**Collaborative measuring arm with 3D laser scanner**

**Who and why**
- Makers of castings, panels and composite parts want to scan large parts beside their staff, without a fence.
- We sell complete cells through dealers, who install the arm and repair it with hand tools.
- The product is a six-axis collaborative arm that carries an optically tracked laser scanner. We plan 300 a year.

**Arm**
- Payload 10 kg, with its centre up to 100 mm in front of the tool face. Reach 1418 mm from the base axis.
- The base axis turns at least 340 degrees and the last axis 400. Every axis reaches 100 degrees a second.
- It returns to a taught point within 0.1 mm.
- Arm and scanner together weigh at most 50 kg.
- Sealed to IP67. The scanner is used only in dry rooms.
- No cable lies along the outside.
- Its running state shows from across the cell.

**Scanner**
- At most 4 kg with its mount, 320 mm across, and 400 mm out from the tool face, leads apart.
- Our tracker follows 10 mm reflective dots. It must find the scanner from any side.

**Safety**
- The arm stops on touch within ISO/TS 15066. One fault in the sensing may not hide a touch.
- It holds its position when power fails.
- The lasers go dark with the cell's stop chain, even with one fault.

**Must fit**
- Floor: four M8 bolts on a 170 mm circle, on a pedestal 280 mm square.
- Tools: ISO 9409-1-50-4-M6, with 24 V, 0.5 A and data at the wrist.
- Our cabinet: six 200 V three-phase servo outputs, 24 V brake outputs and a two-channel safety output. It connects by two 19 mm cables.

## Design

**What the reach asks of each joint**

I start with the arm stretched level. Upper arm, forearm and flange measure 710 + 540 + 160 = 1410 mm. The wrist steps 150 mm sideways, so the reach is √(1410² + 150²) = 1418 mm.

The payload's centre then lies 1.51 m from the shoulder axis J2, which is 10 × 9.81 × 1.51 = 148 N m. With the links I estimate up to 327 N m, until they are weighed. At the elbow J3 the payload gives 78 N m, and with the links about 128. The wrist axis J5 carries 10 × 9.81 × 0.26 = 26 N m plus a little of its own weight.

**Letting the forearm pass**

With all links in one plane, the forearm would strike the upper arm when it folds. I put the upper arm 220 mm beside the base axis and bring the forearm back over that axis. Between the elbow's ball and the upper arm there remain 220 − 66 − 64 = 90 mm. With the wrist turned away, J3 can travel 540 degrees. The price is a cranked upper arm.

**Drives on the axis**

Motors could stand beside their joints and drive by belt. At J5 a 50 mm motor beside an 80 mm gear takes 130 mm before any wall. On the axis the joint is 92 mm across, and a hollow shaft lets the wires through. So each joint is a cartridge: frameless motor, brake, encoder, strain wave gear and crossed roller bearing. I choose strain wave gears because backlash would spoil the return to a taught point.

Taking 75% efficiency, the motors give:

- J1: 2.25 × 160 × 0.75 = 270 N m
- J2: 3.2 × 160 × 0.75 = 384, rated 382
- J3: 1.55 × 120 × 0.75 = 140
- J4: 0.68 × 100 × 0.75 = 51
- J5 and J6: 0.5 × 100 × 0.75 = 37.5, rated 37

J1 has a hat-type gear, 142 mm across. The same type scaled to J2's size 40 would be 142 × 40/32 = 178 mm, and the upper arm's bore there is 146. J2 therefore gets a cup-type gear with a separate 70 × 100 × 13 bearing.

J2 holds weight for long spells, so heat sizes its motor. With a 56 mm rotor and a 42 mm stack, the shear in the air gap is 3.2/(2π × 0.028² × 0.042) = 15.5 kPa. I expect a closed motor to bear about 16. At 327 N m the shear falls to 13.2; a heat run must confirm the 16. The other motors reach 20 to 23 kPa at rated torque. J3, J4 and J5 also hold weight, so they need a heat run at full load. At 128 N m J3's would work at 20.3 × 128/140 = 18.6 kPa, too much for long, and a longer motor would crowd the harness on J4's axis. The controller must therefore close the brakes once the arm has stood for ten seconds.

At 120 degrees a second J2's motor turns at 335 rad/s. With 327 N m on the joint it gives 2.725 × 335 = 913 W, and it is rated at 1000.

Springs close the brakes when power fails. J2's holds 3.2 × 160 = 512 N m, and J3's holds 1.6 × 121 = 194. J3's hat-type gear drives by its circular spline, which makes its nominal 120 into 121.

**Feeling a touch**

Motor current costs no extra part, but the gear's losses hide the touch. At rated torque J2's motor puts 3.2 × 160 = 512 N m into the gear, and 382 come out. The missing 130 N m are 92 N of doubt at the flange of the stretched arm, and more when it is folded. I put a spoked sensor of 42CrMo4 steel between each gear and the next link. Each has two separate strain gauge bridges and two reading channels, so a fault in one shows against the other. Both report over one shared pair, and the arm must stop when that falls silent.

J2's sensor has four spokes, 6 mm wide and 14 deep. Each takes 382/(4 × 0.042) = 2270 N. Over a straight length of 10 mm that bends it to 2270 × 5/84 = 135 MPa, enough to read well. J4's sensor is different, because the forearm's weight bends its spokes to and fro as J4 turns. Its spokes are 3.5 wide and 11 deep. They read weakly at J4's rated torque, at 520 × 3/22.5 = 69 MPa. Whether that resolves a touch must be worked out from the channels' noise; if not, J4 needs narrower, deeper spokes or a finer amplifier.

**Links, covers and seams**

Milled from solid, the upper arm would need a block of about 854 × 210 × 156 mm, which is 75 kg. At 300 a year I sand cast the five links and the base in A356 round cores, and mill only the seats. The links' walls are 4 to 6 mm. At the upper arm's 104 mm waist, J2's peak of 760 N m gives 760 000/39 800 = 19 MPa, so stiffness and casting set the wall there. Beside the cover openings the stress is still to be worked out. The cores leave thick places at the bosses, which need risers or chills. The collar at the forearm's root is close to what its wall can feed.

Each corner has an opening under a domed cover, through which a straight driver reaches the screws inside. The covers are injection moulded in PC-ABS with 2.5 mm walls and one degree of draft. Brass bushes set how far the foam gaskets are squeezed. A lip seal closes the 1 mm gap at each joint. Motor housings are turned from 6061, output flanges from 7075. J2's flange is steel, because bearing, oil seal and two screw circles crowd it. Shafts are C45, ground where bearings and seals run.

A green strip in the shoulder cover shows the running state. The flange housing carries a button and a socket with 24 V and a serial line.

**Wires that twist**

The two floor cables enter a box at the back of the base. From there the harness runs through a plastic sleeve on each axis and takes the travel as twist. It is tied at mid travel. J6 is the worst: 225 degrees over 175 mm is 1286 degrees a metre each way, and the thin screened pairs bear 1500. Plug pairs in the base, the upper arm and the forearm part the harness for repair.

The scanner's leads are another matter. The small joints have an 11 mm bore, which the harness also needs, and I will not twist a USB 3 cable through six axes. Those two leads go outside.

**A scanner that is seen from every side**

Dots on the head's shell would vanish when it turns its back, and a plastic shell moves. I build a cage round the head instead, with twelve wheels on the corners of an icosahedron of 125 mm radius. Each wheel has ten dots round its rim and one on top, 132 in all. The dots stand differently on every wheel, so the tracker knows which way the cage is turned.

The struts are carbon tube, 12.7 × 0.9 mm. Over 250 mm, aluminium would grow 250 × 0.000023 × 10 = 0.06 mm in 10 degrees. The wheels are injection moulded in glass-filled PPS, 3600 a year.

Four pillars screw the cage straight to a 6.35 mm aluminium plate that also carries both cameras and the laser cluster. The printed shell carries no camera, laser or target. The cameras are toed in by 11 degrees, so their sight lines cross about 326 mm ahead. The lasers are fed through two switches in series, each held on by one channel of the stop chain.

**Building and repair**

Each motor is built on the bench and set in its casting, then gear, output flange and calibrated sensor follow. The links go on from the base outward. The elbow's part of the harness is threaded before the forearm hides it. The forearm is held by twelve radial screws under the green J4 ring. A dealer takes out one screw, slides the ring forward, undoes the twelve, and removes forearm and wrist together once the harness inside is untied and parted.

**Check against the brief**

- Reach 1418 mm: met.
- Payload 10 kg: within the motors' rated torque at every joint by estimate. J3 is the tightest, 128 N m against 140, which isn't shown until the links are weighed. Holding it for long needs the brakes, and the heat of long, slow scans is to be tested at J3, J4 and J5. Slow moves with 10 kg at full stretch take J3 above 16 kPa: the controller must impose rests, or J3 needs a stronger motor.
- Travel: met by the arm, 380 degrees at the base and 450 at the last axis. Whether the scanner's outside leads can follow that far is to be tested.
- Speed: met by the drives, 120 degrees a second at J1 and J2 and 180 at the others, but missed under the speed limit that the controller holds for touch. At 100 degrees a second J2 moves the elbow at 1.745 × 0.71 = 1.24 m/s, however the arm is folded. At 0.25 m/s, where the test of that limit starts, J2 turns at only 20 degrees a second, or 9.5 with the payload stretched out, and I don't expect the test to allow 1.24 m/s. Can you accept the lower speed?
- Return within 0.1 mm: to be tested.
- Mass: met by estimate, 43 kg of 50, of which the scanner and its mount are about 3 of their 4.
- Scanner size: met, 287 mm across against 320, and 357 mm out from the tool face against 400.
- Seen from any side: to be tested with the tracker.
- Touch limits: to be tested. Both sensing channels are there in all six joints, but they share one data pair. That no single fault hides a touch isn't shown: the messages need counters and checksums, and each fault must be tried. At 120 degrees a second the stretched arm's payload moves at 2.09 × 1.51 = 3.16 m/s and carries 50 J, where the standard allows a few. Nothing tells the controller when staff are near, so it must always hold a monitored limit on the speed of arm and payload, and scans take longer. The test has to find that limit. It starts at 0.25 m/s, where the payload carries 10 × 0.25²/2 = 0.3 J.
- Holding without power: met by the brakes' ratings: 512 N m against 327 at J2, 194 against 128 at J3, and 0.6 × 101 = 61 against at most 35 beyond. How far the arm sinks until they close is to be measured.
- Lasers dark with one fault: to be tested on the cell. The two switches provide for it. The modules' laser class is still open, and must be safe for the eyes of staff nearby.
- IP67: to be tested. It covers the arm up to the tool flange; the scanner is not sealed.
- No outside cable: met for the arm, missed for the scanner's two leads, which are strapped along it. I see no cheap cure; can you accept them there?
- Running state: missed on the upper arm's side, to be tested from the others. The light faces away from the upper arm, and is hard to see from that side. The cover at the upper arm's root needs a second strip, which the model doesn't have yet. The first strip's board sits 64 mm up in the shoulder cover, and the cover at the root is only 48 mm high. A lower mount that clears the harness has to be worked out, and a branch for its wires. The strip also loads the 24 V line further; its current must still be checked against that line's 1 A fuse.
- Interfaces: met for floor and tools, open for the cabinet; the scanner's two leads come on top of the two floor cables. The base's glands end 96 + 4.8 + 30 = 131 mm behind the axis, and the pedestal allows 140. Your cabinet must also give the boards 24 V and the encoders a battery, and read seven data pairs; can it? The tool face follows the ISO pattern, and the wrist socket gives 0.5 A.
- Repair with hand tools: met for covers, plugs and forearm. A gear must be clocked from its shaft, so that stays a bench job. Dealers therefore get the five castings that carry drives as spares, with the drives in them ready clocked. Changing one with hand tools is to be tried.

Before the arm is released, the second light strip must be in, the speed limit found and set in the controller together with the closing of the brakes and J3's rests, and the dealers' spares tried and ready.

design.py (build123d, millimetres) builds the pieces and their assembly, and ends with product, the parts list, where each made piece names the folder of its shop programs. Its other words: bodies: what moves as one, the first standing still; joins: how the copies of a body hold; joints: a tree, each at 0 in the pose drawn; couples: gears, screws, belts and cables; order: each copy with the way it comes from, and how far; show: about six seconds of the product at work; stands: false if it is held, hung or bolted down; mounted: what a wall, door or bench holds; carries: the load of its use; yearly: how many are made in a year; spec: the ratings, loads, sizes and flows of such a product; drives: what moves each axis; tools: tool points with their payload; harnesses: wires and cables with their ends, holds and runs, cut to length; tolerances: datums, sizes and fits that matter, by piece. Part 1 of 5:

FILE: design.py
"""Six-axis collaborative arm (10 kg, 1418 mm) with an optically tracked laser scanner."""
import math
from collections import namedtuple
from dataclasses import dataclass, replace
from functools import cache
from itertools import combinations

from build123d import *


# ---------------------------------------------------------------- axes and pose
SHOULDER_HEIGHT, UPPER_ARM, FOREARM, WRIST_OFFSET, FLANGE_REACH = 245, 710, 540, 150, 160
UPPER_ARM_OFFSET = 220  # from J1 to the middle of the upper arm
ARM_LEAN, FOREARM_DROOP, WRIST_RISE, TOOL_ROLL = 46, 9, 18, -24

# ---------------------------------------------------------------- fits and fasteners
SLIP = 0.04  # comes off a pilot or spigot
CLOSE = 0.01  # the same, for each fit that centres a rigid wave generator in its gear, or an encoder on its shaft
CAST_SLIP = 0.08  # the same, where the bore is milled in a casting
BOND = 0.1  # room for adhesive, on the diameter
LEAD_IN = 0.5
PITCH = {2: 0.4, 3: 0.5, 4: 0.7, 5: 0.8, 6: 1.0, 8: 1.25, 10: 1.5}
CLEARANCE = {3: 3.4, 4: 4.5, 5: 5.5, 6: 6.5, 8: 9, 10: 11}
HEAD_D = {3: 5.5, 4: 7, 5: 8.5, 6: 10, 8: 13, 10: 16}
SUNK_HEAD = 2.24  # ISO 10642, in diameters
KEY_AF = {3: 2.5, 4: 3, 5: 4, 6: 5, 8: 6, 10: 8}
SCREW_LENGTHS = (6, 8, 10, 12, 16, 20, 25, 30, 35, 40, 45, 50, 60, 70, 80)

# ---------------------------------------------------------------- drives
BEARING_W, SEAL_W, SEAL_GRIP, SLEEVE_GRIP = 7, 4, 0.25, 0.08
WAVE_WASHER_H, WAVE_WASHER_T, WAVE_WASHER_PRESS = 1.2, 0.4, 0.3
BEARING_GRIP = 0.012  # k5, ground
BEARING_BOND, BRAKE_PILOT = 0.025, 1.5  # the rear bearing is bonded in an H7 seat, and stands out of it to centre the brake
MOTOR_WALL, END_WINDING, WINDING_GAP = 7.5, 4, 1.5  # basic insulation of a 200 V drive, 2.5 kV impulse
STACK_LEDGE, WINDING_SETBACK = 0.75, 2.5  # the stack stops on a ledge; the end windings are formed inward, clear of it
PILOT_LENGTH, SPIGOT_H, NOSE_LENGTH = 4, 2, 13
GEAR_PILOT_W, DIAPHRAGM_ROOM = 2, 1  # a hat gear sits on a narrow rim; the face inside it lies deeper, under the flexing diaphragm
SEAL_LEAD, HUB_LEAD = (1.8, 2.5), (4, 4)  # lead-ins for lip seals, off the diameter and long: 20 degrees on a rotor shaft, 27 on J2's output
TIP_ROOM = 2  # behind the output's seal, for the shaft's lead-in
PLATE_T, PLATE_SPIGOT, PLATE_GRIP = 6.5, 4, 0.02  # the bearing plate is a light press fit, so that it holds the shaft on the axis
FLEX_WALL, MESH_SETBACK, RING_OFFSET = 0.6, 2.5, 1
GENERATOR_HUB, GENERATOR_RECESS, SHAFT_FLAT = 7, 3.5, 0.6
BRAKE_HUB, BRAKE_DISC, BRAKE_TEETH = (3.5, 11), (4.5, 6.5), 12  # hub and disc: from and to, behind the brake's mounting face
GEAR_O_RING, GEAR_REBATE = 0.8, (1.1, 0.62)  # cord; width and depth of its room
CUP_O_RING, CUP_GROOVE = (105, 2), (2.6, 1.55)  # bore and cord; width and depth of its groove
SENSOR_LAND, SENSOR_SPIGOT, SLEEVE_HEAD, SENSOR_PILOT = 1, 2, 1.5, 2
SPLINE_SCREWS = 16
CUP_LENGTH, CUP_BOSS, CUP_BORE, CUP_PILOT, CUP_ROOM = 34, 64, 32, (110, 4), 106  # gear set CSG-40-2A
CUP_RACE, CUP_RACE_SHOULDER, CLAMP_DISC, CASE_LEDGE, CASE_FLOOR = (70, 100), 92, 3, 5, 4  # crossed roller bearing RB7013
CAP_T, CAP_SKIRT, CAP_CIRCLE, CAP_SCREW = 5, 2, 110, 4
CAP_SEAL, CAP_SEAL_LEDGE, CAP_BOSS = (80, 95, 8), 1.5, 101  # J2's oil seal, DIN 3760: shaft, outside, width
CAP_GAP = 0.2  # the cap stays off the gear case, so that its screws squeeze the split outer ring
RACE_NIP = 0.03  # the clamp disc's spigot is ground to suit each inner ring, this much short of the output flange
CLAMP_RING_T, CLAMP_RING_R = 5, 0.8  # under the screw heads in the cup; its rounded edge ends with the boss
LUG_T, LOCK_WASHER_T, EARTH_STUD, STUD_THREAD = 0.8, {3: 0.4, 4: 0.5}, 30, 6
SPOKES, SPOKE_RELIEF, FOIL_T, FOIL_W, FOIL_RING = 4, 0.5, 0.3, 3, 1.2  # the spokes lie below both faces, and touch neither gear nor link
PCB_T, BRACKET_T = 1.6, 1.52
SENSOR_POST = 16  # from the axis to the screws of the sensor's board and its cable bracket
SPACER_SHORT, SPACER_MID, SPACER_ENCODER, SPACER_LONG, SPACER_D = 3, 6, 8, 10, 5.5
ENCODER_SHIM = 0.3  # under the board's spacers; chosen from 0.1 to 0.5 to suit the measured magnet ring, so that the air gap holds within 0.05
MAGNET_T, ENCODER_CHIP_H, ENCODER_AIR, TRACK_PITCH = 2.7, 0.9, 0.4, 3.6  # iC-MU: the nonius track lies inside the master track
MAGNET_GAP = ENCODER_SHIM + SPACER_ENCODER - ENCODER_CHIP_H - ENCODER_AIR - MAGNET_T  # from the brake to the magnet ring
MAGNET_SEAT, MAGNET_WEB, MAGNET_SCREW_Z = 5, 1, 3  # the ring's hub: its bore's depth, its floor, and its set screws from the ring
FINGER_OFFSET, FINGER_W, BRACKET_BAR, BRACKET_EYE = 3.5, 6, 15, 3.5
FINGER_SLEEVE, FINGER_SLEEVE_WALL, TIE_SETBACK = 9, 0.5, 4  # silicone tube between the finger and the wires
LEAD_ANGLE, LEAD_WAY = 40, 6  # motor and brake leads pass the board at this angle from its screws
SnapRing = namedtuple("SnapRing", "groove groove_w t width")  # type SW, without lugs


@dataclass(frozen=True)
class Core:
    """What several sizes of drive share along the axis: diameters, and the brake's length."""
    name: str
    shaft: float
    shaft_bore: float
    bearing: float
    seal: float
    sleeve: float
    sleeve_bore: float
    brake: float
    brake_length: float
    brake_circle: float
    magnet: float
    board: float
    lead_circle: float
    pole_pairs: int
    pole_w: float
    snap: SnapRing

    post = property(lambda c: c.brake_circle / 2)
    brake_disc = property(lambda c: c.lead_circle - LEAD_WAY - 3)  # a wall stays between it and the motor's leads
    nose = property(lambda c: c.bearing + 6)
    tail = property(lambda c: c.shaft - 1)
    magnet_bore = property(lambda c: c.shaft - 1.5)
    master_track = property(lambda c: 2 * c.pole_pairs * c.pole_w / math.pi)


LARGE = Core("large", 30, 23, 42, 37, 20, 16, 76, 17, 64, 56, 84, 67, pole_pairs=64, pole_w=1.28, snap=SnapRing(29, 1.6, 1.5, 2.3))
SMALL = Core("small", 20, 15.5, 32, 26, 14, 11, 52, 14, 45, 34.5, 64, 43, pole_pairs=32, pole_w=1.5, snap=SnapRing(19.2, 1.3, 1.2, 1.75))
# The shaft's tip lies under its flat, so that the output's seal has a round track
NECKS = {LARGE: replace(LARGE, name="neck", shaft=26, seal=34), SMALL: replace(SMALL, name="small neck", shaft=18, seal=24)}


@dataclass(frozen=True)
class Sensor:
    """A spoked torque sensor: its hub is bolted and pinned to the gear, its rim to the next link's web.
    The spokes are narrow and deep: torque bends them sideways, to between 0.3 and 1.4 mV/V at the drive's rated torque, and they are stiff against tilt."""
    name: str
    core: Core
    d: float
    t: float
    hub: float
    window: float
    spoke: float
    spoke_length: float
    spoke_slot: float
    hub_circle: float
    rim_circle: float
    screw: int
    dowel: int
    web: float
    hub_dowel: tuple

    opening = property(lambda s: s.rim_circle - HEAD_D[s.screw] - 4)
    spigot = property(lambda s: s.core.sleeve + 5)
    spoke_r = property(lambda s: (s.hub + s.window) / 2)
    hub_holes = property(lambda s: bolt_circle(s.hub_circle, 8))
    hub_dowels = property(lambda s: bolt_circle(s.hub - 9, 2))
    rim_holes = property(lambda s: bolt_circle(s.rim_circle, 8))
    dowel_hole = property(lambda s: [(s.rim_circle / 2, 0)])


SENSOR_LARGE = Sensor("large", LARGE, 122, 15, 76, 8, 6, 16, 6, 58, 109, 8, 4, 10, (5, 12))
SENSOR_MEDIUM = Sensor("medium", LARGE, 98, 10, 64, 7, 4.5, 14, 5, 50, 88, 5, 4, 8, (5, 12))
SENSOR_SMALL = Sensor("small", SMALL, 72, 8, 44, 5, 2.5, 10, 4, 33, 63, 4, 3, 6, (3, 8))
SENSOR_FOREARM = replace(SENSOR_SMALL, name="forearm", t=12, spoke=3.5)  # the forearm's weight bends its spokes to and fro as J4 turns, so they are the deepest for their size
DOWEL_POSITION, PILOT_POSITION = 0.015, 0.025  # diameters of the zones for the dowel holes at the sensors' hubs and the tool's face, and for that face's pilot


@dataclass(frozen=True)
class Drive:
    """Hollow servo drive with a hat-type strain wave gear. z = 0 is its mounting face, +z its output. Drives of one kit share shaft and sleeve."""
    size: int
    sensor: Sensor
    kit: str
    d: float
    circle: float
    screw: int
    screws: int
    stator: float
    stator_length: float
    flange_t: float
    brim_t: float
    race: float
    race_w: float
    flex: float
    spline: float
    spline_w: float
    spline_circle: float
    output_t: float
    ratio: int

    core = property(lambda d: d.sensor.core)
    brake = property(lambda d: "large" if d.kit == "long" else d.kit)
    body = property(lambda d: d.stator + 2 * MOTOR_WALL)
    pilot = property(lambda d: d.body + 2)
    rotor = property(lambda d: max(round(0.62 * d.stator), d.core.bearing))  # the front bearing passes through the stator
    brim_bore = property(lambda d: d.circle - 2 * d.screw - 1)
    spline_bore = property(lambda d: d.flex + 3)
    holes = property(lambda d: bolt_circle(d.circle, d.screws))
    dowel_hole = property(lambda d: [(d.circle / 2, 0)])
    spline_holes = property(lambda d: bolt_circle(d.spline_circle, SPLINE_SCREWS))
    plate_holes = property(lambda d: bolt_circle(d.stator + MOTOR_WALL + 0.5, 4, 15))
    lead = property(lambda d: polar(d.stator / 2 - 4, 180 + LEAD_ANGLE))
    earth = property(lambda d: polar(d.body / 2 - 3.2, -LEAD_ANGLE))
    front = property(lambda d: NECKS[d.core])
    # Stations toward the output
    z_race = property(lambda d: d.flange_t + d.brim_t)
    z_pilot = property(lambda d: d.flange_t + d.brim_t - 0.8)
    z_spline = property(lambda d: d.z_race + d.race_w + RING_OFFSET)
    z_output = property(lambda d: d.z_spline + d.spline_w)
    z_sensor = property(lambda d: d.z_output + d.output_t + SENSOR_LAND)
    z_seal = property(lambda d: d.z_output - SPIGOT_H)
    z_tip = property(lambda d: d.z_seal + SEAL_W + TIP_ROOM - 0.5)
    z_link = property(lambda d: d.z_sensor + d.sensor.t)
    z_web = property(lambda d: d.z_link + d.sensor.web)
    z_generator = property(lambda d: (d.z_spline - GENERATOR_HUB, d.z_output - MESH_SETBACK - GENERATOR_RECESS))  # between its two snap rings
    z_neck = property(lambda d: d.z_generator[1] + GENERATOR_RECESS)
    # Stations toward the encoder
    z_wall = property(lambda d: -d.stator_length - 2 * WINDING_GAP)
    z_plate = property(lambda d: d.z_wall - PLATE_SPIGOT)
    z_brake = property(lambda d: d.z_plate - PLATE_T)
    z_bearing = property(lambda d: d.z_brake - BRAKE_PILOT)
    z_back = property(lambda d: d.z_brake - d.core.brake_length)
    z_magnet = property(lambda d: d.z_back - MAGNET_GAP)
    z_board = property(lambda d: d.z_back - ENCODER_SHIM - SPACER_ENCODER)
    z_bracket = property(lambda d: d.z_board - PCB_T - SPACER_SHORT)


class CupDrive(Drive):
    """With a cup-type gear, which is slimmer for its torque: the circular spline stands, and the cup's boss turns the output."""
    spline_holes = property(lambda d: bolt_circle(d.spline_circle, 8, 0))
    cap_holes = property(lambda d: bolt_circle(CAP_CIRCLE, d.screws, 0))
    z_spline = property(lambda d: d.flange_t)
    z_case = property(lambda d: d.z_spline + d.spline_w)
    z_output = property(lambda d: d.z_case + CUP_LENGTH)
    z_race = property(lambda d: d.z_output + CLAMP_DISC)
    z_cap = property(lambda d: d.z_race + d.race_w)
    z_seal = property(lambda d: d.z_race + CLAMP_DISC)
    z_sensor = property(lambda d: d.z_cap + d.output_t + SENSOR_LAND)
    z_generator = property(lambda d: (d.z_spline + MESH_SETBACK, d.z_case + GENERATOR_HUB))


Z_STACK = -WINDING_GAP - END_WINDING
DRIVE_40 = CupDrive(40, SENSOR_LARGE, "long", d=142, circle=120, screw=6, screws=16, stator=90, stator_length=50, flange_t=NOSE_LENGTH, brim_t=4,
                    race=83, race_w=13, flex=102, spline=135, spline_w=17, spline_circle=48, output_t=12, ratio=160)
DRIVE_32 = Drive(32, SENSOR_LARGE, "large", d=142, circle=132, screw=5, screws=12, stator=104, stator_length=23, flange_t=5, brim_t=4,
                 race=116, race_w=22, flex=82, spline=110, spline_w=14, spline_circle=100, output_t=12, ratio=160)
DRIVE_25 = Drive(25, SENSOR_MEDIUM, "medium", d=110, circle=102, screw=4, screws=12, stator=76, stator_length=30, flange_t=5, brim_t=3.5,
                 race=90, race_w=19, flex=64, spline=85, spline_w=11, spline_circle=77, output_t=11, ratio=120)
DRIVE_20 = Drive(20, SENSOR_FOREARM, "small", d=90, circle=84, screw=3, screws=12, stator=60, stator_length=22, flange_t=4, brim_t=3,
                 race=74, race_w=17, flex=51, spline=70, spline_w=9, spline_circle=62, output_t=9, ratio=100)
DRIVE_17 = Drive(17, SENSOR_SMALL, "small", d=80, circle=74, screw=3, screws=12, stator=50, stator_length=22, flange_t=5, brim_t=3,
                 race=64, race_w=16, flex=44, spline=60, spline_w=9, spline_circle=54, output_t=9, ratio=100)

# ---------------------------------------------------------------- joints
SEAM_GAP, LIP_WALL, GAP_SEAL_W, GAP_SEAL_H, GAP_SEAL_CASE, GAP_SEAL_GRIP = 1, 2, 3.5, 4.5, 3, 0.3  # the seal in each seam
GAP_LIP_SQUEEZE, LIP_SQUEEZE = 0.8, 0.35  # its lip follows a seam that strays by 0.65; a shaft seal's lip
SPOT_FACE = 1.5  # depth of the machined ring under a web's screw heads


def frame(origin, z, x):
    return Location(Plane(origin, x_dir=x, z_dir=z))


@dataclass(frozen=True, eq=False)
class Axle:
    """One axis. mount: from the carrying link's corner to the drive's face. The other stations run from that face:
    seam, where the turning link begins; step, where the carrier's skin ends; nose, where its spigot ends; back, behind its flange."""
    name: str
    drive: Drive
    mount: float
    seam: float
    seam_d: float
    skirt_bore: float
    step: float
    back: float
    nose: float = None
    nose_d: float = None


J1 = Axle("J1", DRIVE_32, mount=97, seam=22, seam_d=156, skirt_bore=146, step=-14, back=-18, nose=0, nose_d=142)
J2 = Axle("J2", DRIVE_40, mount=83, seam=37, seam_d=156, skirt_bore=146, step=37, back=-18)
J3 = Axle("J3", DRIVE_25, mount=86, seam=-8, seam_d=123, skirt_bore=113, step=-8, back=-15, nose=0, nose_d=111)
J4 = Axle("J4", DRIVE_20, mount=108, seam=-3, seam_d=114, skirt_bore=104, step=-3, back=-15, nose=0, nose_d=92)
J5 = Axle("J5", DRIVE_17, mount=46, seam=26, seam_d=92, skirt_bore=83, step=26, back=-11)
J6 = Axle("J6", DRIVE_17, mount=63, seam=34, seam_d=91, skirt_bore=82, step=14, back=-11, nose=22, nose_d=87)
AXLES = (J1, J2, J3, J4, J5, J6)
# The forearm's root is a socket on a hub that is bolted to J4's sensor. Its radial screws lie under the green ring, which slides forward to bare them
SOCKET_BORE, SOCKET_MOUTH, SOCKET_FLOOR, SOCKET_OPENING = 92, 12, 6, 74
HUB_BORE, HUB_MOUTH, HUB_DOWEL_R = 76, 27.6, 41
SOCKET_SCREW, SOCKET_SCREWS, SOCKET_SCREW_Z, SCREW_SUNK = 4, 12, 32, 0.2
RING_END, RING_SCREW_Z, RING_O_RING, RING_GROOVE = 42, 18, (101, 1.5), (37.5, 39.5, 1.2)  # O-ring: bore and cord; its groove: from, to, depth
# Cable brackets: from the axis to their screws, and the finger's height. The harness twists between the fingers, which reach as far as each link has room
BRACKETS = {"Motor cable bracket": (SMALL.post, 18), "Motor cable bracket wide": (LARGE.post, 12), "Motor cable bracket long": (LARGE.post, 40),
            "Sensor cable bracket": (SENSOR_POST, 17), "Sensor cable bracket long": (SENSOR_POST, 55),
            "Wrist cable bracket": (SMALL.post, 35), "Flange cable bracket": (SENSOR_POST, 24)}
MOTOR_BRACKET = {**dict.fromkeys(AXLES, "Motor cable bracket"), J1: "Motor cable bracket wide", **dict.fromkeys((J2, J3), "Motor cable bracket long"), J6: "Wrist cable bracket"}
SENSOR_BRACKET = {**dict.fromkeys(AXLES, "Sensor cable bracket"), **dict.fromkeys((J2, J3, J4), "Sensor cable bracket long"), J6: "Flange cable bracket"}
X, Y, Z = Vector(1, 0, 0), Vector(0, 1, 0), Vector(0, 0, 1)

# Each drive's frame in the link that carries it, and in the link that it turns
SEAT = {J1: frame(Z * J1.mount, Z, -X), J2: frame(Y * J2.mount, Y, X), J3: frame(Y * J3.mount, Y, X),
        J4: frame(X * J4.mount, X, -Y), J5: frame(Y * J5.mount, Y, X), J6: frame(X * J6.mount, X, Y)}
HUB = {J1: frame(X * (SHOULDER_HEIGHT - J1.mount), -X, Y), J2: frame(Y * (UPPER_ARM_OFFSET - J2.mount), -Y, X),
       J3: frame(X * UPPER_ARM + Y * (UPPER_ARM_OFFSET - J3.mount), -Y, -X), J4: frame(X * (FOREARM - J4.mount), -X, -Y),
       J5: frame(Y * (WRIST_OFFSET - J5.mount), -Y, -X), J6: Location()}

# ---------------------------------------------------------------- links and covers
# A link is a round limb along +X with a barrel toward +Y at one or both ends; they meet in a ball and a blend.
# Rows are (distance from the ball's centre, radius). A flat seat, tilted from the limb and lifted off that centre, parts off the cover.
Corner = namedtuple("Corner", "name x way barrel blend tilt lift screws")
Link = namedtuple("Link", "limb wall fullness corners carries turned_by")
COVER_WALL, COVER_FLOOR, COVER_BOSS, COVER_RECESS, COVER_SCREW, MOULD_DRAFT = 2.5, 2.5, 12.5, 8.4, 4, 1
GASKET_T, GASKET_FITTED, GASKET_W = 1.2, 0.8, 5  # closed-cell foam
LIMITER_D, LIMITER_BARB = 6, 0.25  # a brass bush at each screw takes the clamp load off the cover and sets the squeeze
RIM_W, RIM_T, RIM_BOSS, RIM_BOSS_DEPTH = 9, 6, 12, 15
LENS_LENGTH, LENS_W, LAMP_Z, LAMP_POST, LAMP_BOARD = 100, 12, 64, 14, (56, 36)  # status light


def both_sides(*points):
    return tuple(dict.fromkeys((x, side * y) for x, y in points for side in (1, -1)))


SHOULDER = Link(((0, 78), (160, 78)), 6, 3,
                (Corner("Shoulder", 0, 1, ((0, 78), (160, 78)), 20, 45, 3, both_sides((97, 0), (61, 53), (-78, 42))),), (J2,), (J1,))
UPPER = Link(((0, 78), (30, 75.5), (80, 69.5), (140, 63.5), (200, 59), (300, 54), (400, 52), (500, 53.5), (600, 58.5), (680, 64.5), (UPPER_ARM, 66)), 5.5, 2,
             (Corner("Arm root", 0, 1, ((0, 78), (135, 78)), 25, 22, 29, both_sides((96, 0), (59, 46), (-27, 59), (-64, 0))),
              Corner("Arm tip", UPPER_ARM, -1, ((0, 66), (70, 63), (141, 61.5), (151, 61.5)), 20, 24, 12, both_sides((107, 0), (62, 44), (-16, 54), (-61, 0)))), (), (J2, J3))
ELBOW = Link(((0, 64), (40, 62.5), (105, 57), (150, 54)), 4.5, 2,
             (Corner("Elbow", 0, 1, ((0, 64), (45, 62.5), (78, 61.5), (140, 61.5)), 15, 33, 6, both_sides((80, 23), (8, 55), (-54, 24))),), (J3, J4), ())
FORE = Link(((0, 55), (40, 53), (90, 50), (140, 47), (200, 45), (250, 45.5), (300, 47.5), (389, 51.6), (440, 53)), 4.5, 2,
            (Corner("Forearm", 0, 1, ((0, 55), (35, 51), (72, 46), (105, 45)), 15, 23, 5, both_sides((70, 32), (-24, 40))),), (J5,), (J4,))
WRIST = Link(((0, 55), (35, 52), (77, 46.5), (105, 46)), 4, 2,
             (Corner("Wrist", 0, 1, ((0, 55), (35, 52), (77, 46), (105, 45)), 15, 45, 5, both_sides((34, 37), (-34, 37))),), (J6,), (J5,))

# In the long links the loom is tied to screwed steel brackets, in whose windows the sockets of its plug pairs latch
# From the corner: the screws along the limb, their seat toward the barrel. From the screws: the finger's height and reach. Windows: width, height
LoomBracket = namedtuple("LoomBracket", "link corner along seat width height reach windows")
LOOM_BRACKETS = {"Loom bracket root": LoomBracket(UPPER, 0, 51.5, UPPER_ARM_OFFSET - J2.mount - J2.drive.z_web, 26, 24, 96, ()),
                 "Loom bracket tip": LoomBracket(UPPER, 1, 72, 46, 36, 52, 80, ((22.3, 7.3), (11.4, 6.9), (20.4, 5.4))),
                 "Loom bracket forearm": LoomBracket(FORE, 0, 66, 36, 28, 52, 76, ((13.3, 7.3), (6.4, 6.9), (14.4, 5.4)))}
LOOM_SCREWS, LOOM_HEEL, LOOM_PANEL, LOOM_BOSS, PLUG_LEVELS = [(0, 7.5), (0, -7.5)], 5, 7, (27, 12), (14, 27, 40)

# ---------------------------------------------------------------- base
BASE_D, BASE_RIM, BASE_WAIST, BASE_NECK = 190, 28, (80, 52), 149
BASE_ROOM, BASE_BOLT_CIRCLE, BASE_POCKET, BASE_FOOT = 134, 170, 16, 20  # the hollow and four M8 bolts
FLOOR_D, FLOOR_T, FLOOR_RECESS, FLOOR_CIRCLE, FLOOR_REBATE = 156, 1.9, 4.2, 149, 143
BOX_X, BOX_W, BOX_H, BOX_ROOM, CABLE_Z = -96, 100, 74, (70, 32), 47
BOX_FOOT_H, BOX_FOOT_STEP = 23, 3  # the box stands on a narrower foot
BOX_RIB_T, BOX_RIB_OUT, BOX_RIB_Z = 10, 12, 32  # a rounded rib runs along one of its sides
EARTH_BOSS_R, EARTH_BOSS_ANGLE, EARTH_BOSS_W, EARTH_BOSS_Z = 59, 115, 12, (14, 28)  # two earth terminals inside
GLAND_PLATE, GLAND_PLATE_T, GLAND_PLATE_Z, GLAND_SCREWS = (98, 48), 4.76, 49, (84, 34)
BOX_REBATE = 4  # round the opening, for the gasket
GLAND_PITCH, GLAND_THREAD, GLAND_AF, GLAND_LENGTH, GLAND_TAIL = 38, 25, 30, 20, 8
CABLE_D, CABLE_STUB = 19, 80
CAST_DRAFT, CAST_COVE = 1.5, 2.5  # the cable box has a ridge at the parting

# ---------------------------------------------------------------- flange: ISO 9409-1-50-4-M6
ISO_PILOT, ISO_RECESS, ISO_RECESS_DEPTH, ISO_CIRCLE, ISO_SCREW, ISO_DOWEL = 63, 31.5, 6, 50, 6, 6
ISO_BOSS, LID_T, LID_SPIGOT, LID_CIRCLE, LID_EDGE_R, FLANGE_ROOM = 12, 6, 3, 83, 2, 75
O_RING, O_RING_REBATE = 1, (77.8, 0.78)  # under the tool flange
Z_FLANGE = FLANGE_REACH - J6.mount
Z_LID = Z_FLANGE - ISO_BOSS - LID_T
Z_BUTTON, PORT_THREAD, PORT_SEAT, PORT_SEAT_D, PORT_LENGTH, PORT_COLLAR = Z_FLANGE - 29, 8, 44.5, 12, 9, 4
TOOL_BOARD_D, TOOL_BOARD_W, SENSOR_BOARD_D = 70, 44, 49

# ---------------------------------------------------------------- scanner
# Adapter and spine: z along J6 from the flange, y the way the cameras look. Side outlines are (y, z).
ADAPTER_W, ADAPTER_FOOT, ADAPTER_WEB, ADAPTER_FLOOR, ADAPTER_LENGTH, ADAPTER_FRONT = 52, 8, 8, 41, 120, 38
ADAPTER_OUTLINE = [(-26, ADAPTER_FOOT), (ADAPTER_FRONT, ADAPTER_FOOT), (ADAPTER_FRONT, 84), (50, 100), (50, ADAPTER_LENGTH), (7, ADAPTER_LENGTH), (-5, 88), (-26, 44)]
ADAPTER_POCKET = [(-7.5, ADAPTER_FLOOR), (31, ADAPTER_FLOOR), (31, 86), (44, 103), (44, 135), (17, 135), (1, 88), (-7.5, 68)]
ADAPTER_WINDOWS = [((0, 56), 19, 13), ((24, 56), 16, 9)]  # centre, length, width
ADAPTER_TRUSS = [[(-21, 35), (-9, 11), (3, 35)], [(-6, 11), (18, 11), (6, 35)], [(9, 35), (21, 11), (33, 35)]]  # shallow pockets that leave a zigzag rib
TRUSS_DEPTH, TRUSS_R, FOOT_DIMPLES = 1.5, 1.8, [(-6, 4), (6, 4)]
POCKET_R = 5
VENT_Z, VENT, VENT_H, VENT_RIM, VENT_DEPTH = 44, (58, 30), 8, 4, 3
GILL_W, GILL_PITCH, GILL_FLOOR, GILLS = 5, 11, 46.5, 4
SPINE_W, SPINE_COVER_T, SPINE_BOLTS, WIRE_HOLE = 26, 1.21, [(19, 73), (21, 94)], 7
SPINE_TONGUE = [(19, ADAPTER_LENGTH), (7, 92), (7, 66), (28, 66), (28, 89), (41, 106), (41, ADAPTER_LENGTH)]
CLIP, CLIP_CABLES, CLIP_CABLE_Z, SCANNER_CABLE = (21, 12, 11), 12, 6.5, 5
ADAPTER_CLIP = frame((ADAPTER_WEB / 2, 14, 83), X, Y)
# Cage and head: the targets sit on the corners of an icosahedron, and the spine enters through one of its faces.
CAGE = Pos(0, 5.5, 218) * Rot(10, 0, 0)
CAGE_R, STRUT_D, STRUT_WALL, STRUT_SETBACK, SADDLE_REACH, SADDLE_WALL = 125, 12.7, 0.9, 13, 23, 2
STRUT_DIP = math.degrees(math.atan(2)) / 2
STRUT_SPAN = 2 * CAGE_R * math.sin(math.radians(STRUT_DIP))
STAY_D, STAY_SPREAD, STAY_RISE, STAY_SETBACK = 7.938, 24, 7.5, 12
WHEEL_AF, WHEEL_BORE, WHEEL_LIP, WHEEL_Z, WHEEL_FACETS, WHEEL_HUB, WHEEL_SPOKE = 66, 61, 53, (-3, 15), 10, 18, 3
WHEEL_NOTCH = (7, 3.5)  # between the facets, at both edges of the rim
DOT_D, DOT_T, DOT_STEP = 10, 0.3, 1.2
# A stencil sets each dot on one of five places across its facet. No six neighbours stand alike twice, so the tracker knows each wheel and how it is turned
DOT_CODES = "1143200024 4331202220 2100104201 0214211101 0343041433 0442313200 1332443011 3333112321 4030020431 4223400301 3444431402 4134122213".split()
PILLAR_D, PILLAR_EYE, PILLAR_SPIGOT, PILLAR_WASHER, PILLAR_SPREAD = 12, 17, (8, 5), (12, 1), 22  # four pillars tie the cage to the optical frame
FRAME_Z, FRAME_T, HEAD_WALL, HEAD_SPLIT = 50, 6.35, 2.5, 61
SPINE_END = FRAME_Z - FRAME_T
SPINE_OUTLINE = [(23, -88), (50, -88), (50, -58), (58, -30), (46, 22), (46, SPINE_END), (-27, SPINE_END), (-27, 22), (-15, -40)]
SPINE_WINDOW = [(2, -81), (40, -81), (40, -55), (45, -30), (34, 18), (-12, 18), (0, -38)]
SPINE_COVER = [(-8, -86), (48, -86), (48, -58), (56, -30), (43, 28), (-25, 28), (-13, -40)]
SPINE_COVER_SCREWS, SPINE_CLIP_AT = [(48.5, -40), (38, 22), (-3, -80)], (-8.5, -32)
HEAD_BOLTS, HEAD_WIRE, POD_BOLT_Z, POD_WIRE_Z = (15, 30, -3), 23, -70, -76
HEAD_PLAN = [(38, 62), (89, 72), (86, 42), (63, 0), (27, -42)]  # one side
HEAD_LEVELS = [(34, 21), (48, 0), (76, 0), (90, 17)]  # height, and how far the wings are drawn in there
HEAD_SCREWS, HEAD_BOSS, HEAD_ROOF, HEAD_SEAM = [(30, 52), (-30, 52), (31, -18), (-31, -18)], 11, 6, 0.3
HATCH, HATCH_Y, HATCH_T, HATCH_LAP, HATCH_SCREW = (48, 44), -7, 2, 2, 29  # over the board
CAMERA_CAP, CAMERA_CAP_SCREW = (24, 27), 16  # its seams, from the line of sight inward and from the front back; its screws, inward
CAMERA_X, HOOD_LENGTH, HOOD_D, HOOD_SEAT, HOOD_BORE, FILTER_D, FILTER_T = 64, 24, (46, 42), 26, 23, 25, 2
TOE_IN = math.degrees(math.atan2(HEAD_PLAN[1][1] - HEAD_PLAN[0][1], HEAD_PLAN[1][0] - HEAD_PLAN[0][0]))
CAMERA_BODY, CAMERA_LENS, CAMERA_SETBACK, CAMERA_SCREWS, RING_LIGHT = 22, 20, 4, (9, 21), (32, 40)
RING_BOARD, RING_FLOOR, RING_LEAD_R, RING_LEAD_WAY, FILTER_Z = (27, 38.5), 17.5, 16.2, 6, 21.5  # the LEDs behind each bezel ring
LASER_NOSE, LASER_NOSE_AF, LASER_WINDOW, LASER_CIRCLE, LASER_NECK = 19, 32, 9, 14, 20
POD_Y, POD_Z, POD_D, POD_LENGTH, POD_WALL, POD_NOSE, PROJECTOR_DEPTH = 50, -84, 44, 38, 3, (26, 8), 14
SET_SCREW = 3  # two hold the projector in its pod
SCANNER_BOARD, SCANNER_BOARD_Y, SCANNER_POSTS = (46, 56), -10, (38, 38)
# Both outer plugs are screwed to a steel plate on the optical frame, so that the cables' loop doesn't load the board
PLUG_PLATE, PLUG_PLATE_SCREW, USB_X, USB_WINDOW, INLET_AT, INLET_NUT = (42, 29), 14, -8, (13.7, 3.2), (12, 65), 2.5
USB_PLUG, USB_LOCK, USB_LOCK_SCREW, M8_PLUG = (23, 8.5, 22), 18, 2, (10, 32)  # USB3 Vision Micro-B: two M2 jack screws, 18 apart
CAMERA_PLUG, USB_HEIGHT = (7, 18, 8), 1.4  # the angled Micro-B plug of each camera's lead: thick, wide, tall; a socket's middle over the board
BUMPERS, BUMPER_D, BUMPER_Z, BUMPER_POST = [(55, 22), (-55, 22)], 32, (106, 112), 22

# ---------------------------------------------------------------- sockets on the boards
ENCODER_SOCKETS = {LARGE: {"signal": (0, -35), "power": (7.3, 32), "motor": (-7, 32), "brake": (9, 21)},
                   SMALL: {"signal": (0, -24.5), "power": (7.3, 22.5), "motor": (-7, 22.5), "brake": (6, 13)}}
SOCKETS = {"sensor bus": (0, 18), "gauge": (0, -18.5), "button": (15, 12), "tool": (-15.5, 13), "light": (16, 11),
           "inlet": (18.5, -8.5), "camera": (19.6, 6.5), "trigger": (3.7, 16.5), "laser": (5.5, 24), "ring": (11, 16)}


# ================================================================ helpers
def polar(r, degrees):
    return r * math.cos(math.radians(degrees)), r * math.sin(math.radians(degrees))


def slope(degrees):
    return math.tan(math.radians(degrees))


def bolt_circle(d, count, start=None):
    start = 180 / count if start is None else start
    return [polar(d / 2, start + 360 * k / count) for k in range(count)]


def pair(r):
    return [(r, 0), (-r, 0)]


def grid(w, h, y=0):
    return [(i * w / 2, y + k * h / 2) for i, k in ((1, 1), (-1, 1), (-1, -1), (1, -1))]


def point(place, x=0, y=0, z=0):
    return (place * Pos(x, y, z)).position


def way(place, direction):
    return point(place, *direction) - place.position


def chamfered(profile):
    """A closed profile of (diameter, z) or (diameter, z, chamfer), as (radius, z) with the chamfers cut."""
    corners, out = [Vector(p[0] / 2, p[1]) for p in profile], []
    for k, (p, here) in enumerate(zip(profile, corners)):
        beside = (corners[k - 1], corners[(k + 1) % len(corners)])
        out += [here + (q - here).normalized() * p[2] for q in beside] if len(p) > 2 else [here]
    return [(v.X, v.Y) for v in out]


def turned(profile, at=Location(), mode=Mode.ADD):
    """Feature: the profile revolved about the z axis of at."""
    with BuildSketch(Plane.XZ) as section:
        Polygon(*chamfered(profile), align=None)
    revolve(section.sketch.moved(at), Axis(at.position, way(at, Z)), mode=mode)


def tube(bore, d, z0, z1):
    return [(bore, z0), (d, z0), (d, z1), (bore, z1)]


def raised(sketch, z0, z1, at=Location(), mode=Mode.ADD, taper=0):
    """Feature: a flat sketch extruded from z0 to z1 in the frame at."""
    extrude(sketch.moved(at * Pos(0, 0, z0)), z1 - z0, dir=way(at, Z), taper=taper, mode=mode)


def discs(points, d):
    with BuildSketch() as sketch:
        with Locations(*points):
            Circle(d / 2)
    return sketch.sketch


def outline(points, radius=0):
    with BuildSketch() as sketch:
        Polygon(*points, align=None)
        if radius:
            fillet(sketch.vertices(), radius)
    return sketch.sketch


def slot(length, width, centre=(0, 0), angle=0):
    with BuildSketch() as sketch:
        with Locations(centre):
            SlotOverall(length, width, rotation=angle)
    return sketch.sketch


def rounded_box(w, h, radius, centre=(0, 0)):
    with BuildSketch() as sketch:
        with Locations(centre):
            RectangleRounded(w, h, radius)
    return sketch.sketch


# kind: drill, counterbore, ream or tap; start and end are heights in the frame that the holes are cut in
Holes = namedtuple("Holes", "kind d points start end blind", defaults=[False])


def blind_taps(m, points, start, direction):
    return Holes("tap", m, points, start, start + direction * (2 * m + 1), True)


def pilot_drill(holes):
    """The drill before a tap or reamer, and how much deeper than that tool it goes in a blind hole."""
    return (holes.d - PITCH[holes.d], 2.5 * PITCH[holes.d]) if holes.kind == "tap" else (holes.d - 0.2, 0.5)


def drilled(patterns, at=Location(), mode=Mode.SUBTRACT):
    """Feature: patterns of holes along the z axis of at."""
    for holes in patterns:
        raised(discs(holes.points, holes.d), holes.start, holes.end, at, mode)
        if holes.blind:
            d, beyond = pilot_drill(holes)
            raised(discs(holes.points, d), holes.start, holes.end + math.copysign(beyond, holes.end - holes.start), at, mode)


def radial_frames(d, z, count):
    """Evenly round a cylinder, each with its z outward."""
    return [frame((*p, z), (*p, 0), Z) for p in bolt_circle(d, count)]


def countersunk(m, depth):
    """The profile of a countersunk clearance hole under z = 0."""
    mouth = SUNK_HEAD * m + 2 * SCREW_SUNK
    return [(0, -depth), (CLEARANCE[m], -depth), (CLEARANCE[m], (CLEARANCE[m] - mouth) / 2), (mouth + 2, 1), (0, 1)]


def turned_piece(profile, holes=()):
    with BuildPart() as piece:
        turned(profile)
        drilled(holes)
    return piece.part


# ================================================================ the links' skin
def radius_at(rows, x, closed=False):
    """A smooth curve through the rows, level where it leaves a ball."""
    x = min(max(x, 0), rows[-1][0])
    last = len(rows) - 1
    k = max(i for i in range(last) if rows[i][0] <= x)

    def rate(i):
        (xa, ra), (xb, rb) = rows[i - 1], rows[min(i + 1, last)]
        return 0 if i == 0 or (closed and i == last) else (rb - ra) / (xb - xa)

    (x0, r0), (x1, r1) = rows[k:k + 2]
    t = (x - x0) / (x1 - x0)
    return r0 + (r1 - r0) * t * t * (3 - 2 * t) + (x1 - x0) * t * (1 - t) * ((1 - t) * rate(k) - t * rate(k + 1))


def above_skin(link, x, y, z):
    """How far a point lies outside the link. The blend is full in the inner corner and fades toward the crown."""
    corner = min(link.corners, key=lambda c: abs(x - c.x))
    u, n = (x - corner.x) * corner.way, link.fullness
    from_limb = math.hypot((max(-u, 0) ** n + abs(y) ** n) ** (1 / n), z)
    from_barrel = math.hypot((abs(u) ** n + max(-y, 0) ** n) ** (1 / n), z)
    limb = from_limb - radius_at(link.limb, x, len(link.corners) == 2)
    barrel = from_barrel - radius_at(corner.barrel, y)
    if u <= 0 or y <= 0:
        return min(limb, barrel)
    width = 1.2 * corner.blend * u * y / (from_limb * from_barrel)
    return min(limb, barrel) - max(width - abs(limb - barrel), 0) ** 2 / (4 * width)


def skin_line(link, plane, depth=0, count=32):
    """Points round the link where a plane cuts it, at a depth under the skin."""
    origin, points = tuple(plane.origin), []
    for k in range(count):
        along, across = polar(1, 360 * k / count)
        ray = tuple(plane.x_dir * along + plane.y_dir * across)
        reach, step = 0, 4
        while step > 1e-5:
            if above_skin(link, *(o + r * (reach + step) for o, r in zip(origin, ray))) < -depth:
                reach += step
            else:
                step /= 2
        points.append(Vector(origin) + Vector(ray) * reach)
    return points


FAN_SECTIONS, FAN_PIVOT, SECTION_STEP = 26, 30, 20


def eased(a, b):
    """Stations between a and b, closer together toward both."""
    steps = math.ceil(abs(b - a) / SECTION_STEP) + 2
    return [a + (b - a) * (1 - math.cos(math.pi * k / steps)) / 2 for k in range(1, steps)]


def corner_planes(corner):
    """Section planes from the barrel's end round the corner; they fan out from a pivot in front of the blend."""
    ball, end = corner.barrel[0][1], corner.barrel[-1][0]
    pivot = radius_at(corner.barrel, ball) + FAN_PIVOT
    places = [(0, y, 0) for y in (end, *eased(end, pivot))]
    for angle in (90 * k / FAN_SECTIONS for k in range(FAN_SECTIONS + 1)):
        places.append((0, pivot * (1 - slope(angle)), angle) if angle <= 45 else (pivot * (1 - slope(90 - angle)), 0, angle))
    planes = []
    for u, y, angle in places:
        cos, sin = polar(1, angle)
        outward = Vector(-corner.way * cos, -sin, 0)
        planes.append(Plane((corner.x + corner.way * u, y, 0), outward, outward.cross(Z)))
    return planes


def half_section(link, plane, depth):
    """A section from the parting over the crown and back to the parting."""
    points = skin_line(link, plane, depth)
    half = len(points) // 2
    ends = [(points[k + 1] - points[k - 1]) * 2 / 3 - (points[k + 2] - points[k - 2]) / 12 for k in (0, half)]
    return Wire([Edge.make_spline(points[:half + 1], ends, parameters=list(range(half + 1)), scale=False)])


@cache
def skin(link, depth=0):
    """The link's outer body, or the room at a depth under it: one loft, mirrored about the parting."""
    first, *other = [corner_planes(corner) for corner in link.corners]
    x0, x1 = first[-1].origin.X, other[0][-1].origin.X if other else link.limb[-1][0]
    limb = [Plane((x, 0, 0), -Y, -X) for x in (*eased(x0, x1), x1)]
    sections = [half_section(link, plane, depth) for plane in first + (limb[:-1] + other[0][::-1] if other else limb)]
    upper = Shell.make_loft(sections).face()
    ends = [Face(Wire([end.edge(), end.edge().mirror(Plane.XY)])) for end in (sections[0], sections[-1])]
    return Solid(Shell([upper, upper.mirror(Plane.XY), *ends]))


# ================================================================ covers and gaskets
def cover_seat(corner, above=0):
    """The frame of a cover's seat: z out of the link, x toward the limb."""
    cos, sin = polar(1, corner.tilt)
    out = Vector(-corner.way * sin, -cos, 0)
    return frame(X * corner.x + out * (corner.lift + above), out, (corner.way * cos, -sin, 0))


def seat_outline(link, corner, inset, above=0):
    """The seam round a cover, drawn in by inset, in the seat's frame."""
    plane = Plane(cover_seat(corner, above))
    seam = [plane.to_local_coords(p) for p in skin_line(link, plane, count=48)]
    inward = [Z.cross(seam[(k + 1) % len(seam)] - seam[k - 1]).normalized() for k in range(len(seam))]
    with BuildSketch() as sketch:
        with BuildLine():
            Spline(*[(p.X + n.X * inset, p.Y + n.Y * inset) for p, n in zip(seam, inward)], periodic=True)
        make_face()
    return sketch.sketch


def screw_lugs(corner, width, length=14):
    """A lug from each cover screw out to the wall."""
    with BuildSketch() as sketch:
        for x, y in corner.screws:
            add(slot(width + length, width, Vector(x, y) + Vector(x, y).normalized() * length / 2, math.degrees(math.atan2(y, x))))
    return sketch.sketch


def seat_opening(link, corner):
    with BuildSketch() as sketch:
        add(seat_outline(link, corner, RIM_W))
        add(screw_lugs(corner, RIM_BOSS), mode=Mode.SUBTRACT)
    return sketch.sketch


COVER_SPACE = tube(0, 300, 0, 100)


@cache
def dome(link, corner, depth=0, below=0):
    """What stands above a cover's gasket, in the cover's frame."""
    with BuildPart() as piece:
        add(skin(link, depth).moved(cover_seat(corner, GASKET_FITTED).inverse()), clean=False)
        turned(COVER_SPACE, Pos(0, 0, -below), Mode.INTERSECT)
    return piece.part


def flared(d, z0, z1):
    """A round boss or pin that widens upward by the mould's draft."""
    return [(0, z0), (d, z0), (d + 2 * (z1 - z0) * slope(MOULD_DRAFT), z1), (0, z1)]


LAMP_SCREWS = [(0, LAMP_POST), (0, -LAMP_POST)]


def lens_window(play=0):
    with BuildPart() as piece:
        raised(slot(LENS_LENGTH - 2 - play, LENS_W - 2 - play), 45, 95, taper=-3 * MOULD_DRAFT)
    return piece.part


def cover_recesses(link, corner):
    with BuildPart() as pins:
        for at in corner.screws:
            turned(flared(COVER_RECESS, COVER_FLOOR, 90), Pos(at))
            turned(tube(0, LIMITER_D, -1, COVER_FLOOR + 1), Pos(at))
        if link is SHOULDER:
            add(lens_window())
    return pins.part


def cover_bosses(link, corner):
    with BuildPart() as bosses:
        for at in corner.screws:
            turned(flared(COVER_BOSS, -2, 90), Pos(at))
        for at in LAMP_SCREWS if link is SHOULDER else ():
            turned([(2.3, LAMP_Z), *flared(6, LAMP_Z, 90)[1:], (0, LAMP_Z + 17), (2, LAMP_Z + 17)], Pos(at))
    return bosses.part


@cache
def cover_outside(link, corner):
    with BuildPart() as piece:
        add(dome(link, corner), clean=False)
        add(cover_recesses(link, corner), mode=Mode.SUBTRACT, clean=False)
    return piece.part


@cache
def cover_room(link, corner):
    with BuildPart() as piece:
        add(dome(link, corner, COVER_WALL, 1), clean=False)
        add(cover_bosses(link, corner), mode=Mode.SUBTRACT, clean=False)
    return piece.part


def make_cover(link, corner):
    with BuildPart() as piece:
        add(cover_outside(link, corner), clean=False)
        add(cover_room(link, corner), mode=Mode.SUBTRACT, clean=False)
    return piece.part


def make_gasket(link, corner):
    with BuildPart() as piece:
        with BuildSketch():
            add(seat_outline(link, corner, 0.2, GASKET_FITTED))
            add(seat_outline(link, corner, GASKET_W, GASKET_FITTED), mode=Mode.SUBTRACT)
            add(screw_lugs(corner, COVER_BOSS))
            add(seat_outline(link, corner, 0.4, GASKET_FITTED), mode=Mode.INTERSECT)
            add(discs(corner.screws, LIMITER_D), mode=Mode.SUBTRACT)
        extrude(amount=GASKET_T)
    return piece.part


def make_light_lens():
    with BuildPart() as piece:
        add(dome(SHOULDER, SHOULDER.corners[0]), clean=False)
        add(lens_window(4 * BOND), mode=Mode.INTERSECT)
        add(dome(SHOULDER, SHOULDER.corners[0], COVER_WALL, 1), mode=Mode.SUBTRACT, clean=False)
    return piece.part


# ================================================================ link castings
def seat_cut(axle):
    """What is machined away where a casting carries a drive: pilot bore, mounting face, and the nose for a ring."""
    d, far, wide = axle.drive, max(axle.step, 0) + 65, axle.seam_d + 30
    end = axle.step if axle.nose is None else axle.nose
    profile = [(0, axle.back - 1), (d.pilot, axle.back - 1), (d.pilot, 0, LEAD_IN)]
    if end > 0:
        profile += [(axle.skirt_bore, 0), (axle.skirt_bore, end)]
    if axle is J4:  # its gap seal stands in a groove of the elbow
        rebate, floor = axle.seam_d - 2 * LIP_WALL, axle.step - GAP_SEAL_H
        profile += [(axle.nose_d, end, LEAD_IN), (axle.nose_d, floor), (rebate, floor), (rebate, axle.step, LEAD_IN)]
    elif axle.nose_d:
        profile += [(axle.nose_d, end, LEAD_IN), (axle.nose_d, axle.step)]
    return profile + [(wide, axle.step), (wide, far), (0, far)]


def seat_holes(axle):
    d = axle.drive
    return [blind_taps(d.screw, d.holes, 0, -1), Holes("ream", 3, d.dowel_hole, 0, -5, True)]

def spot_face_d(sensor):
    return sensor.rim_circle + HEAD_D[sensor.screw] + 2


def skirt(axle):
    """The inside of a turning link, from its web out to the rebate for the gap seal."""
    d, mouth, rebate = axle.drive, axle.seam + SEAM_GAP, axle.seam_d - 2 * LIP_WALL
    return [(d.sensor.opening, d.z_link), (d.sensor.d, d.z_link), (d.sensor.d, d.z_link - SENSOR_PILOT, LEAD_IN), (axle.skirt_bore, d.z_link - SENSOR_PILOT),
            (axle.skirt_bore, mouth + GAP_SEAL_H), (rebate, mouth + GAP_SEAL_H), (rebate, mouth, LEAD_IN)]


def hub_cut(axle):
    """What is machined away where a casting is bolted to a torque sensor."""
    d, mouth, wide = axle.drive, axle.seam + SEAM_GAP, axle.seam_d + 30
    behind = d.z_web + SPOT_FACE + 1
    return [(0, behind), (spot_face_d(d.sensor), behind), (spot_face_d(d.sensor), d.z_web), (d.sensor.opening, d.z_web),
            *skirt(axle), (wide, mouth), (wide, mouth - 50), (0, mouth - 50)]


ARM_EARTH = (0, SENSOR_LARGE.rim_circle / 2)  # the upper arm carries no motor, so its web has an earth screw
ROOT_BRACKET_HOLES = [(LOOM_BRACKETS["Loom bracket root"].along + x, y) for x, y in LOOM_SCREWS]


def hub_holes(axle):
    d, s = axle.drive, axle.drive.sensor
    taps = [Holes("tap", 4, [ARM_EARTH, *ROOT_BRACKET_HOLES], d.z_link, d.z_web)] if axle is J2 else []
    return [Holes("drill", CLEARANCE[s.screw], s.rim_holes, d.z_link, d.z_web), Holes("ream", s.dowel, s.dowel_hole, d.z_link, d.z_web), *taps]


SOCKET_D, Z_SOCKET = J4.skirt_bore - CAST_SLIP, J4.drive.z_web
SOCKET_SCREW_SEATS, RING_TAP_SEATS = radial_frames(SOCKET_D, SOCKET_SCREW_Z, SOCKET_SCREWS), radial_frames(SOCKET_D, RING_SCREW_Z, 2)[1:]
SOCKET_WALL = (SOCKET_D - SOCKET_BORE) / 2
SOCKET_DOWEL_HOLE, RING_TAP = Holes("ream", 3, [(HUB_DOWEL_R, 0)], Z_SOCKET, Z_SOCKET + SOCKET_FLOOR), Holes("tap", 3, [(0, 0)], 0, -SOCKET_WALL - 0.5)
LOOM_TAPS = blind_taps(4, LOOM_SCREWS, 0, -1)


def socket_collar(stock=2.5):
    """The cast collar that the ring's seat is milled from; its cone leads the ring on."""
    d, end = J4.skirt_bore + 2 * stock, SOCKET_MOUTH - 12
    with BuildPart() as collar:
        turned([(0, end), (d, end), (d, RING_END - stock - 1), (J4.skirt_bore - 2, RING_END), (0, RING_END)], HUB[J4])
    return collar.part


def socket_cuts():
    """Feature: what is machined away at the forearm's root."""
    (z0, z1, depth), wide, behind = RING_GROOVE, J4.seam_d + 30, Z_SOCKET + SOCKET_FLOOR + 1
    turned([(0, behind), (SOCKET_OPENING, behind), (SOCKET_OPENING, Z_SOCKET), (SOCKET_BORE, Z_SOCKET), (SOCKET_BORE, SOCKET_MOUTH, LEAD_IN), (SOCKET_D, SOCKET_MOUTH, LEAD_IN),
            (SOCKET_D, z0), (SOCKET_D - 2 * depth, z0), (SOCKET_D - 2 * depth, z1), (SOCKET_D, z1), (SOCKET_D, RING_END), (wide, RING_END), (wide, -50), (0, -50)], HUB[J4])
    drilled([SOCKET_DOWEL_HOLE], HUB[J4], Mode.ADD)
    for seat in SOCKET_SCREW_SEATS:
        turned(countersunk(SOCKET_SCREW, SOCKET_WALL + 0.5), HUB[J4] * seat)
    for seat in RING_TAP_SEATS:
        drilled([RING_TAP], HUB[J4] * seat, Mode.ADD)


def loom_seat(bracket):
    """Under a loom bracket's screws: z toward the cover, x along the limb."""
    corner = bracket.link.corners[bracket.corner]
    return frame((corner.x + corner.way * bracket.along, bracket.seat, 0), -Y, X * corner.way)


def loom_bosses(link):
    """The brackets with plugs stand on cast bosses; the one at the upper arm's root stands on J2's web."""
    return [loom_seat(bracket) for bracket in LOOM_BRACKETS.values() if bracket.link is link and bracket.windows]


def bulkhead(link, at, face, end):
    """A plug from its inner face out to an end, with a cove where it meets the wall."""
    centre = point(at, z=face)
    bore, cove = 2 * skin_line(link, Plane(centre, Z, way(at, Z)), link.wall, 1)[0].Z, face + math.copysign(CAST_COVE + 1.5, face - end)
    return [(0, face), (bore - 2 * CAST_COVE, face), (bore + 3, cove), (bore + 20, cove), (bore + 20, end), (0, end)]


def link_bulkheads(link):
    """What the core leaves standing: a flange for each drive, a web for each sensor, a rim with bosses under each cover."""
    with BuildPart() as metal:
        for axle in link.carries:
            turned(bulkhead(link, SEAT[axle], axle.back, 80), SEAT[axle])
        for axle in link.turned_by:
            turned(bulkhead(link, HUB[axle], axle.drive.z_web + (SOCKET_FLOOR if axle is J4 else SPOT_FACE), axle.seam - 50), HUB[axle])
        for corner in link.corners:
            turned(tube(0, 320, -RIM_T, 100), cover_seat(corner))
            raised(screw_lugs(corner, RIM_BOSS - 0.5, 40), -RIM_BOSS_DEPTH, 0, cover_seat(corner))
        for seat in loom_bosses(link):
            raised(slot(*LOOM_BOSS, angle=90), -30, SPOT_FACE, seat)
    return metal.part


@cache
def link_room(link):
    with BuildPart() as room:
        add(skin(link, link.wall), clean=False)
        add(link_bulkheads(link), mode=Mode.SUBTRACT, clean=False)
    return room.part


def link_cuts(link):
    """Cover seats with their openings, drive seats, skirts and all holes."""
    with BuildPart() as cuts:
        for corner in link.corners:
            turned(COVER_SPACE, cover_seat(corner))
            raised(seat_opening(link, corner), -RIM_T - 1, 1, cover_seat(corner))
            drilled([blind_taps(COVER_SCREW, corner.screws, 0, -1)], cover_seat(corner), Mode.ADD)
        for axle in link.carries:
            turned(seat_cut(axle), SEAT[axle])
            drilled(seat_holes(axle), SEAT[axle], Mode.ADD)
        for axle in link.turned_by:
            if axle is J4:
                socket_cuts()
            else:
                turned(hub_cut(axle), HUB[axle])
                drilled(hub_holes(axle), HUB[axle], Mode.ADD)
        for seat in loom_bosses(link):
            raised(slot(*(size + 2 for size in LOOM_BOSS), angle=90), 0, SPOT_FACE + 1, seat)
            drilled([LOOM_TAPS], seat, Mode.ADD)
    return cuts.part


def make_link(link):
    with BuildPart() as piece:
        add(skin(link), clean=False)
        if J4 in link.turned_by:
            add(socket_collar(), clean=False)
        add(link_cuts(link), mode=Mode.SUBTRACT, clean=False)
        add(link_room(link), mode=Mode.SUBTRACT, clean=False)
    return piece.part


# ================================================================ base
BOX_FACE = frame((BOX_X, 0, GLAND_PLATE_Z), -X, -Y)
GLAND_HOLES = [(x, CABLE_Z - GLAND_PLATE_Z) for x, _ in pair(GLAND_PITCH / 2)]
BASE_BOLTS, FLOOR_HOLES = bolt_circle(BASE_BOLT_CIRCLE, 4), bolt_circle(FLOOR_CIRCLE, 6, 0)
BASE_UNDERSIDE_HOLES = [Holes("drill", CLEARANCE[8], BASE_BOLTS, 0, BASE_FOOT), blind_taps(3, FLOOR_HOLES, FLOOR_RECESS, 1)]
BASE_EARTHS = both_sides(polar(EARTH_BOSS_R, EARTH_BOSS_ANGLE))
BASE_EARTH_HOLES = blind_taps(4, BASE_EARTHS, EARTH_BOSS_Z[0], 1)
BOX_HOLES = [blind_taps(4, grid(*GLAND_SCREWS), 0, -1)]


def base_body(stock=0):
    """The flared foot and its cable box; stock stands on the faces that are machined."""
    top, fall, foot = J1.mount + stock, BOX_W / 2 * slope(CAST_DRAFT), BOX_W / 2 - BOX_FOOT_STEP
    with BuildPart() as piece:
        with BuildSketch(Plane.XZ):
            with BuildLine():
                flare = ThreePointArc((BASE_D / 2, BASE_RIM), BASE_WAIST, (BASE_NECK / 2, J1.mount + J1.step - 6))
                Polyline(flare @ 1, (BASE_NECK / 2, top), (0, top), (0, -stock), (BASE_D / 2, -stock), flare @ 0)
            make_face()
        revolve(axis=Axis.Z)
        with BuildSketch(Plane.YZ):
            side = [(foot, -stock), (foot, BOX_FOOT_H), (BOX_W / 2, BOX_FOOT_H + 1), (BOX_W / 2, BOX_H)]
            Polygon(*side, (0, BOX_H + fall), *[(-y, z) for y, z in side[::-1]], align=None)
        extrude(amount=BOX_X - stock)
        fillet(piece.edges().filter_by(Axis.X).filter_by_position(Axis.Z, BOX_H - 0.1, BOX_H + 0.1), 2)
        with BuildSketch(Plane.YZ):
            with Locations((BOX_W / 2, BOX_RIB_Z)):
                rib = Trapezoid(BOX_RIB_T + 1, 2 * BOX_RIB_OUT, 90 - CAST_DRAFT, rotation=-90)
            fillet(rib.vertices().group_by(Axis.X)[-1], BOX_RIB_T / 2 - 0.5)
        extrude(amount=BOX_X + 1)
    return piece.part


def box_opening(margin=0):
    return rounded_box(*(size + 2 * margin for size in BOX_ROOM), 12 + margin, (0, CABLE_Z - GLAND_PLATE_Z))


def base_room():
    with BuildPart() as room:
        turned([(0, -10), (BASE_ROOM, -10), (BASE_ROOM, J1.mount + J1.back, 3), (0, J1.mount + J1.back)])
        raised(box_opening(), -50, 10, BOX_FACE)
        for angle in (EARTH_BOSS_ANGLE, -EARTH_BOSS_ANGLE):
            raised(slot(EARTH_BOSS_W + 20, EARTH_BOSS_W, polar(EARTH_BOSS_R + 10, angle), angle), EARTH_BOSS_Z[0] - SPOT_FACE, EARTH_BOSS_Z[1], mode=Mode.SUBTRACT)
    return room.part
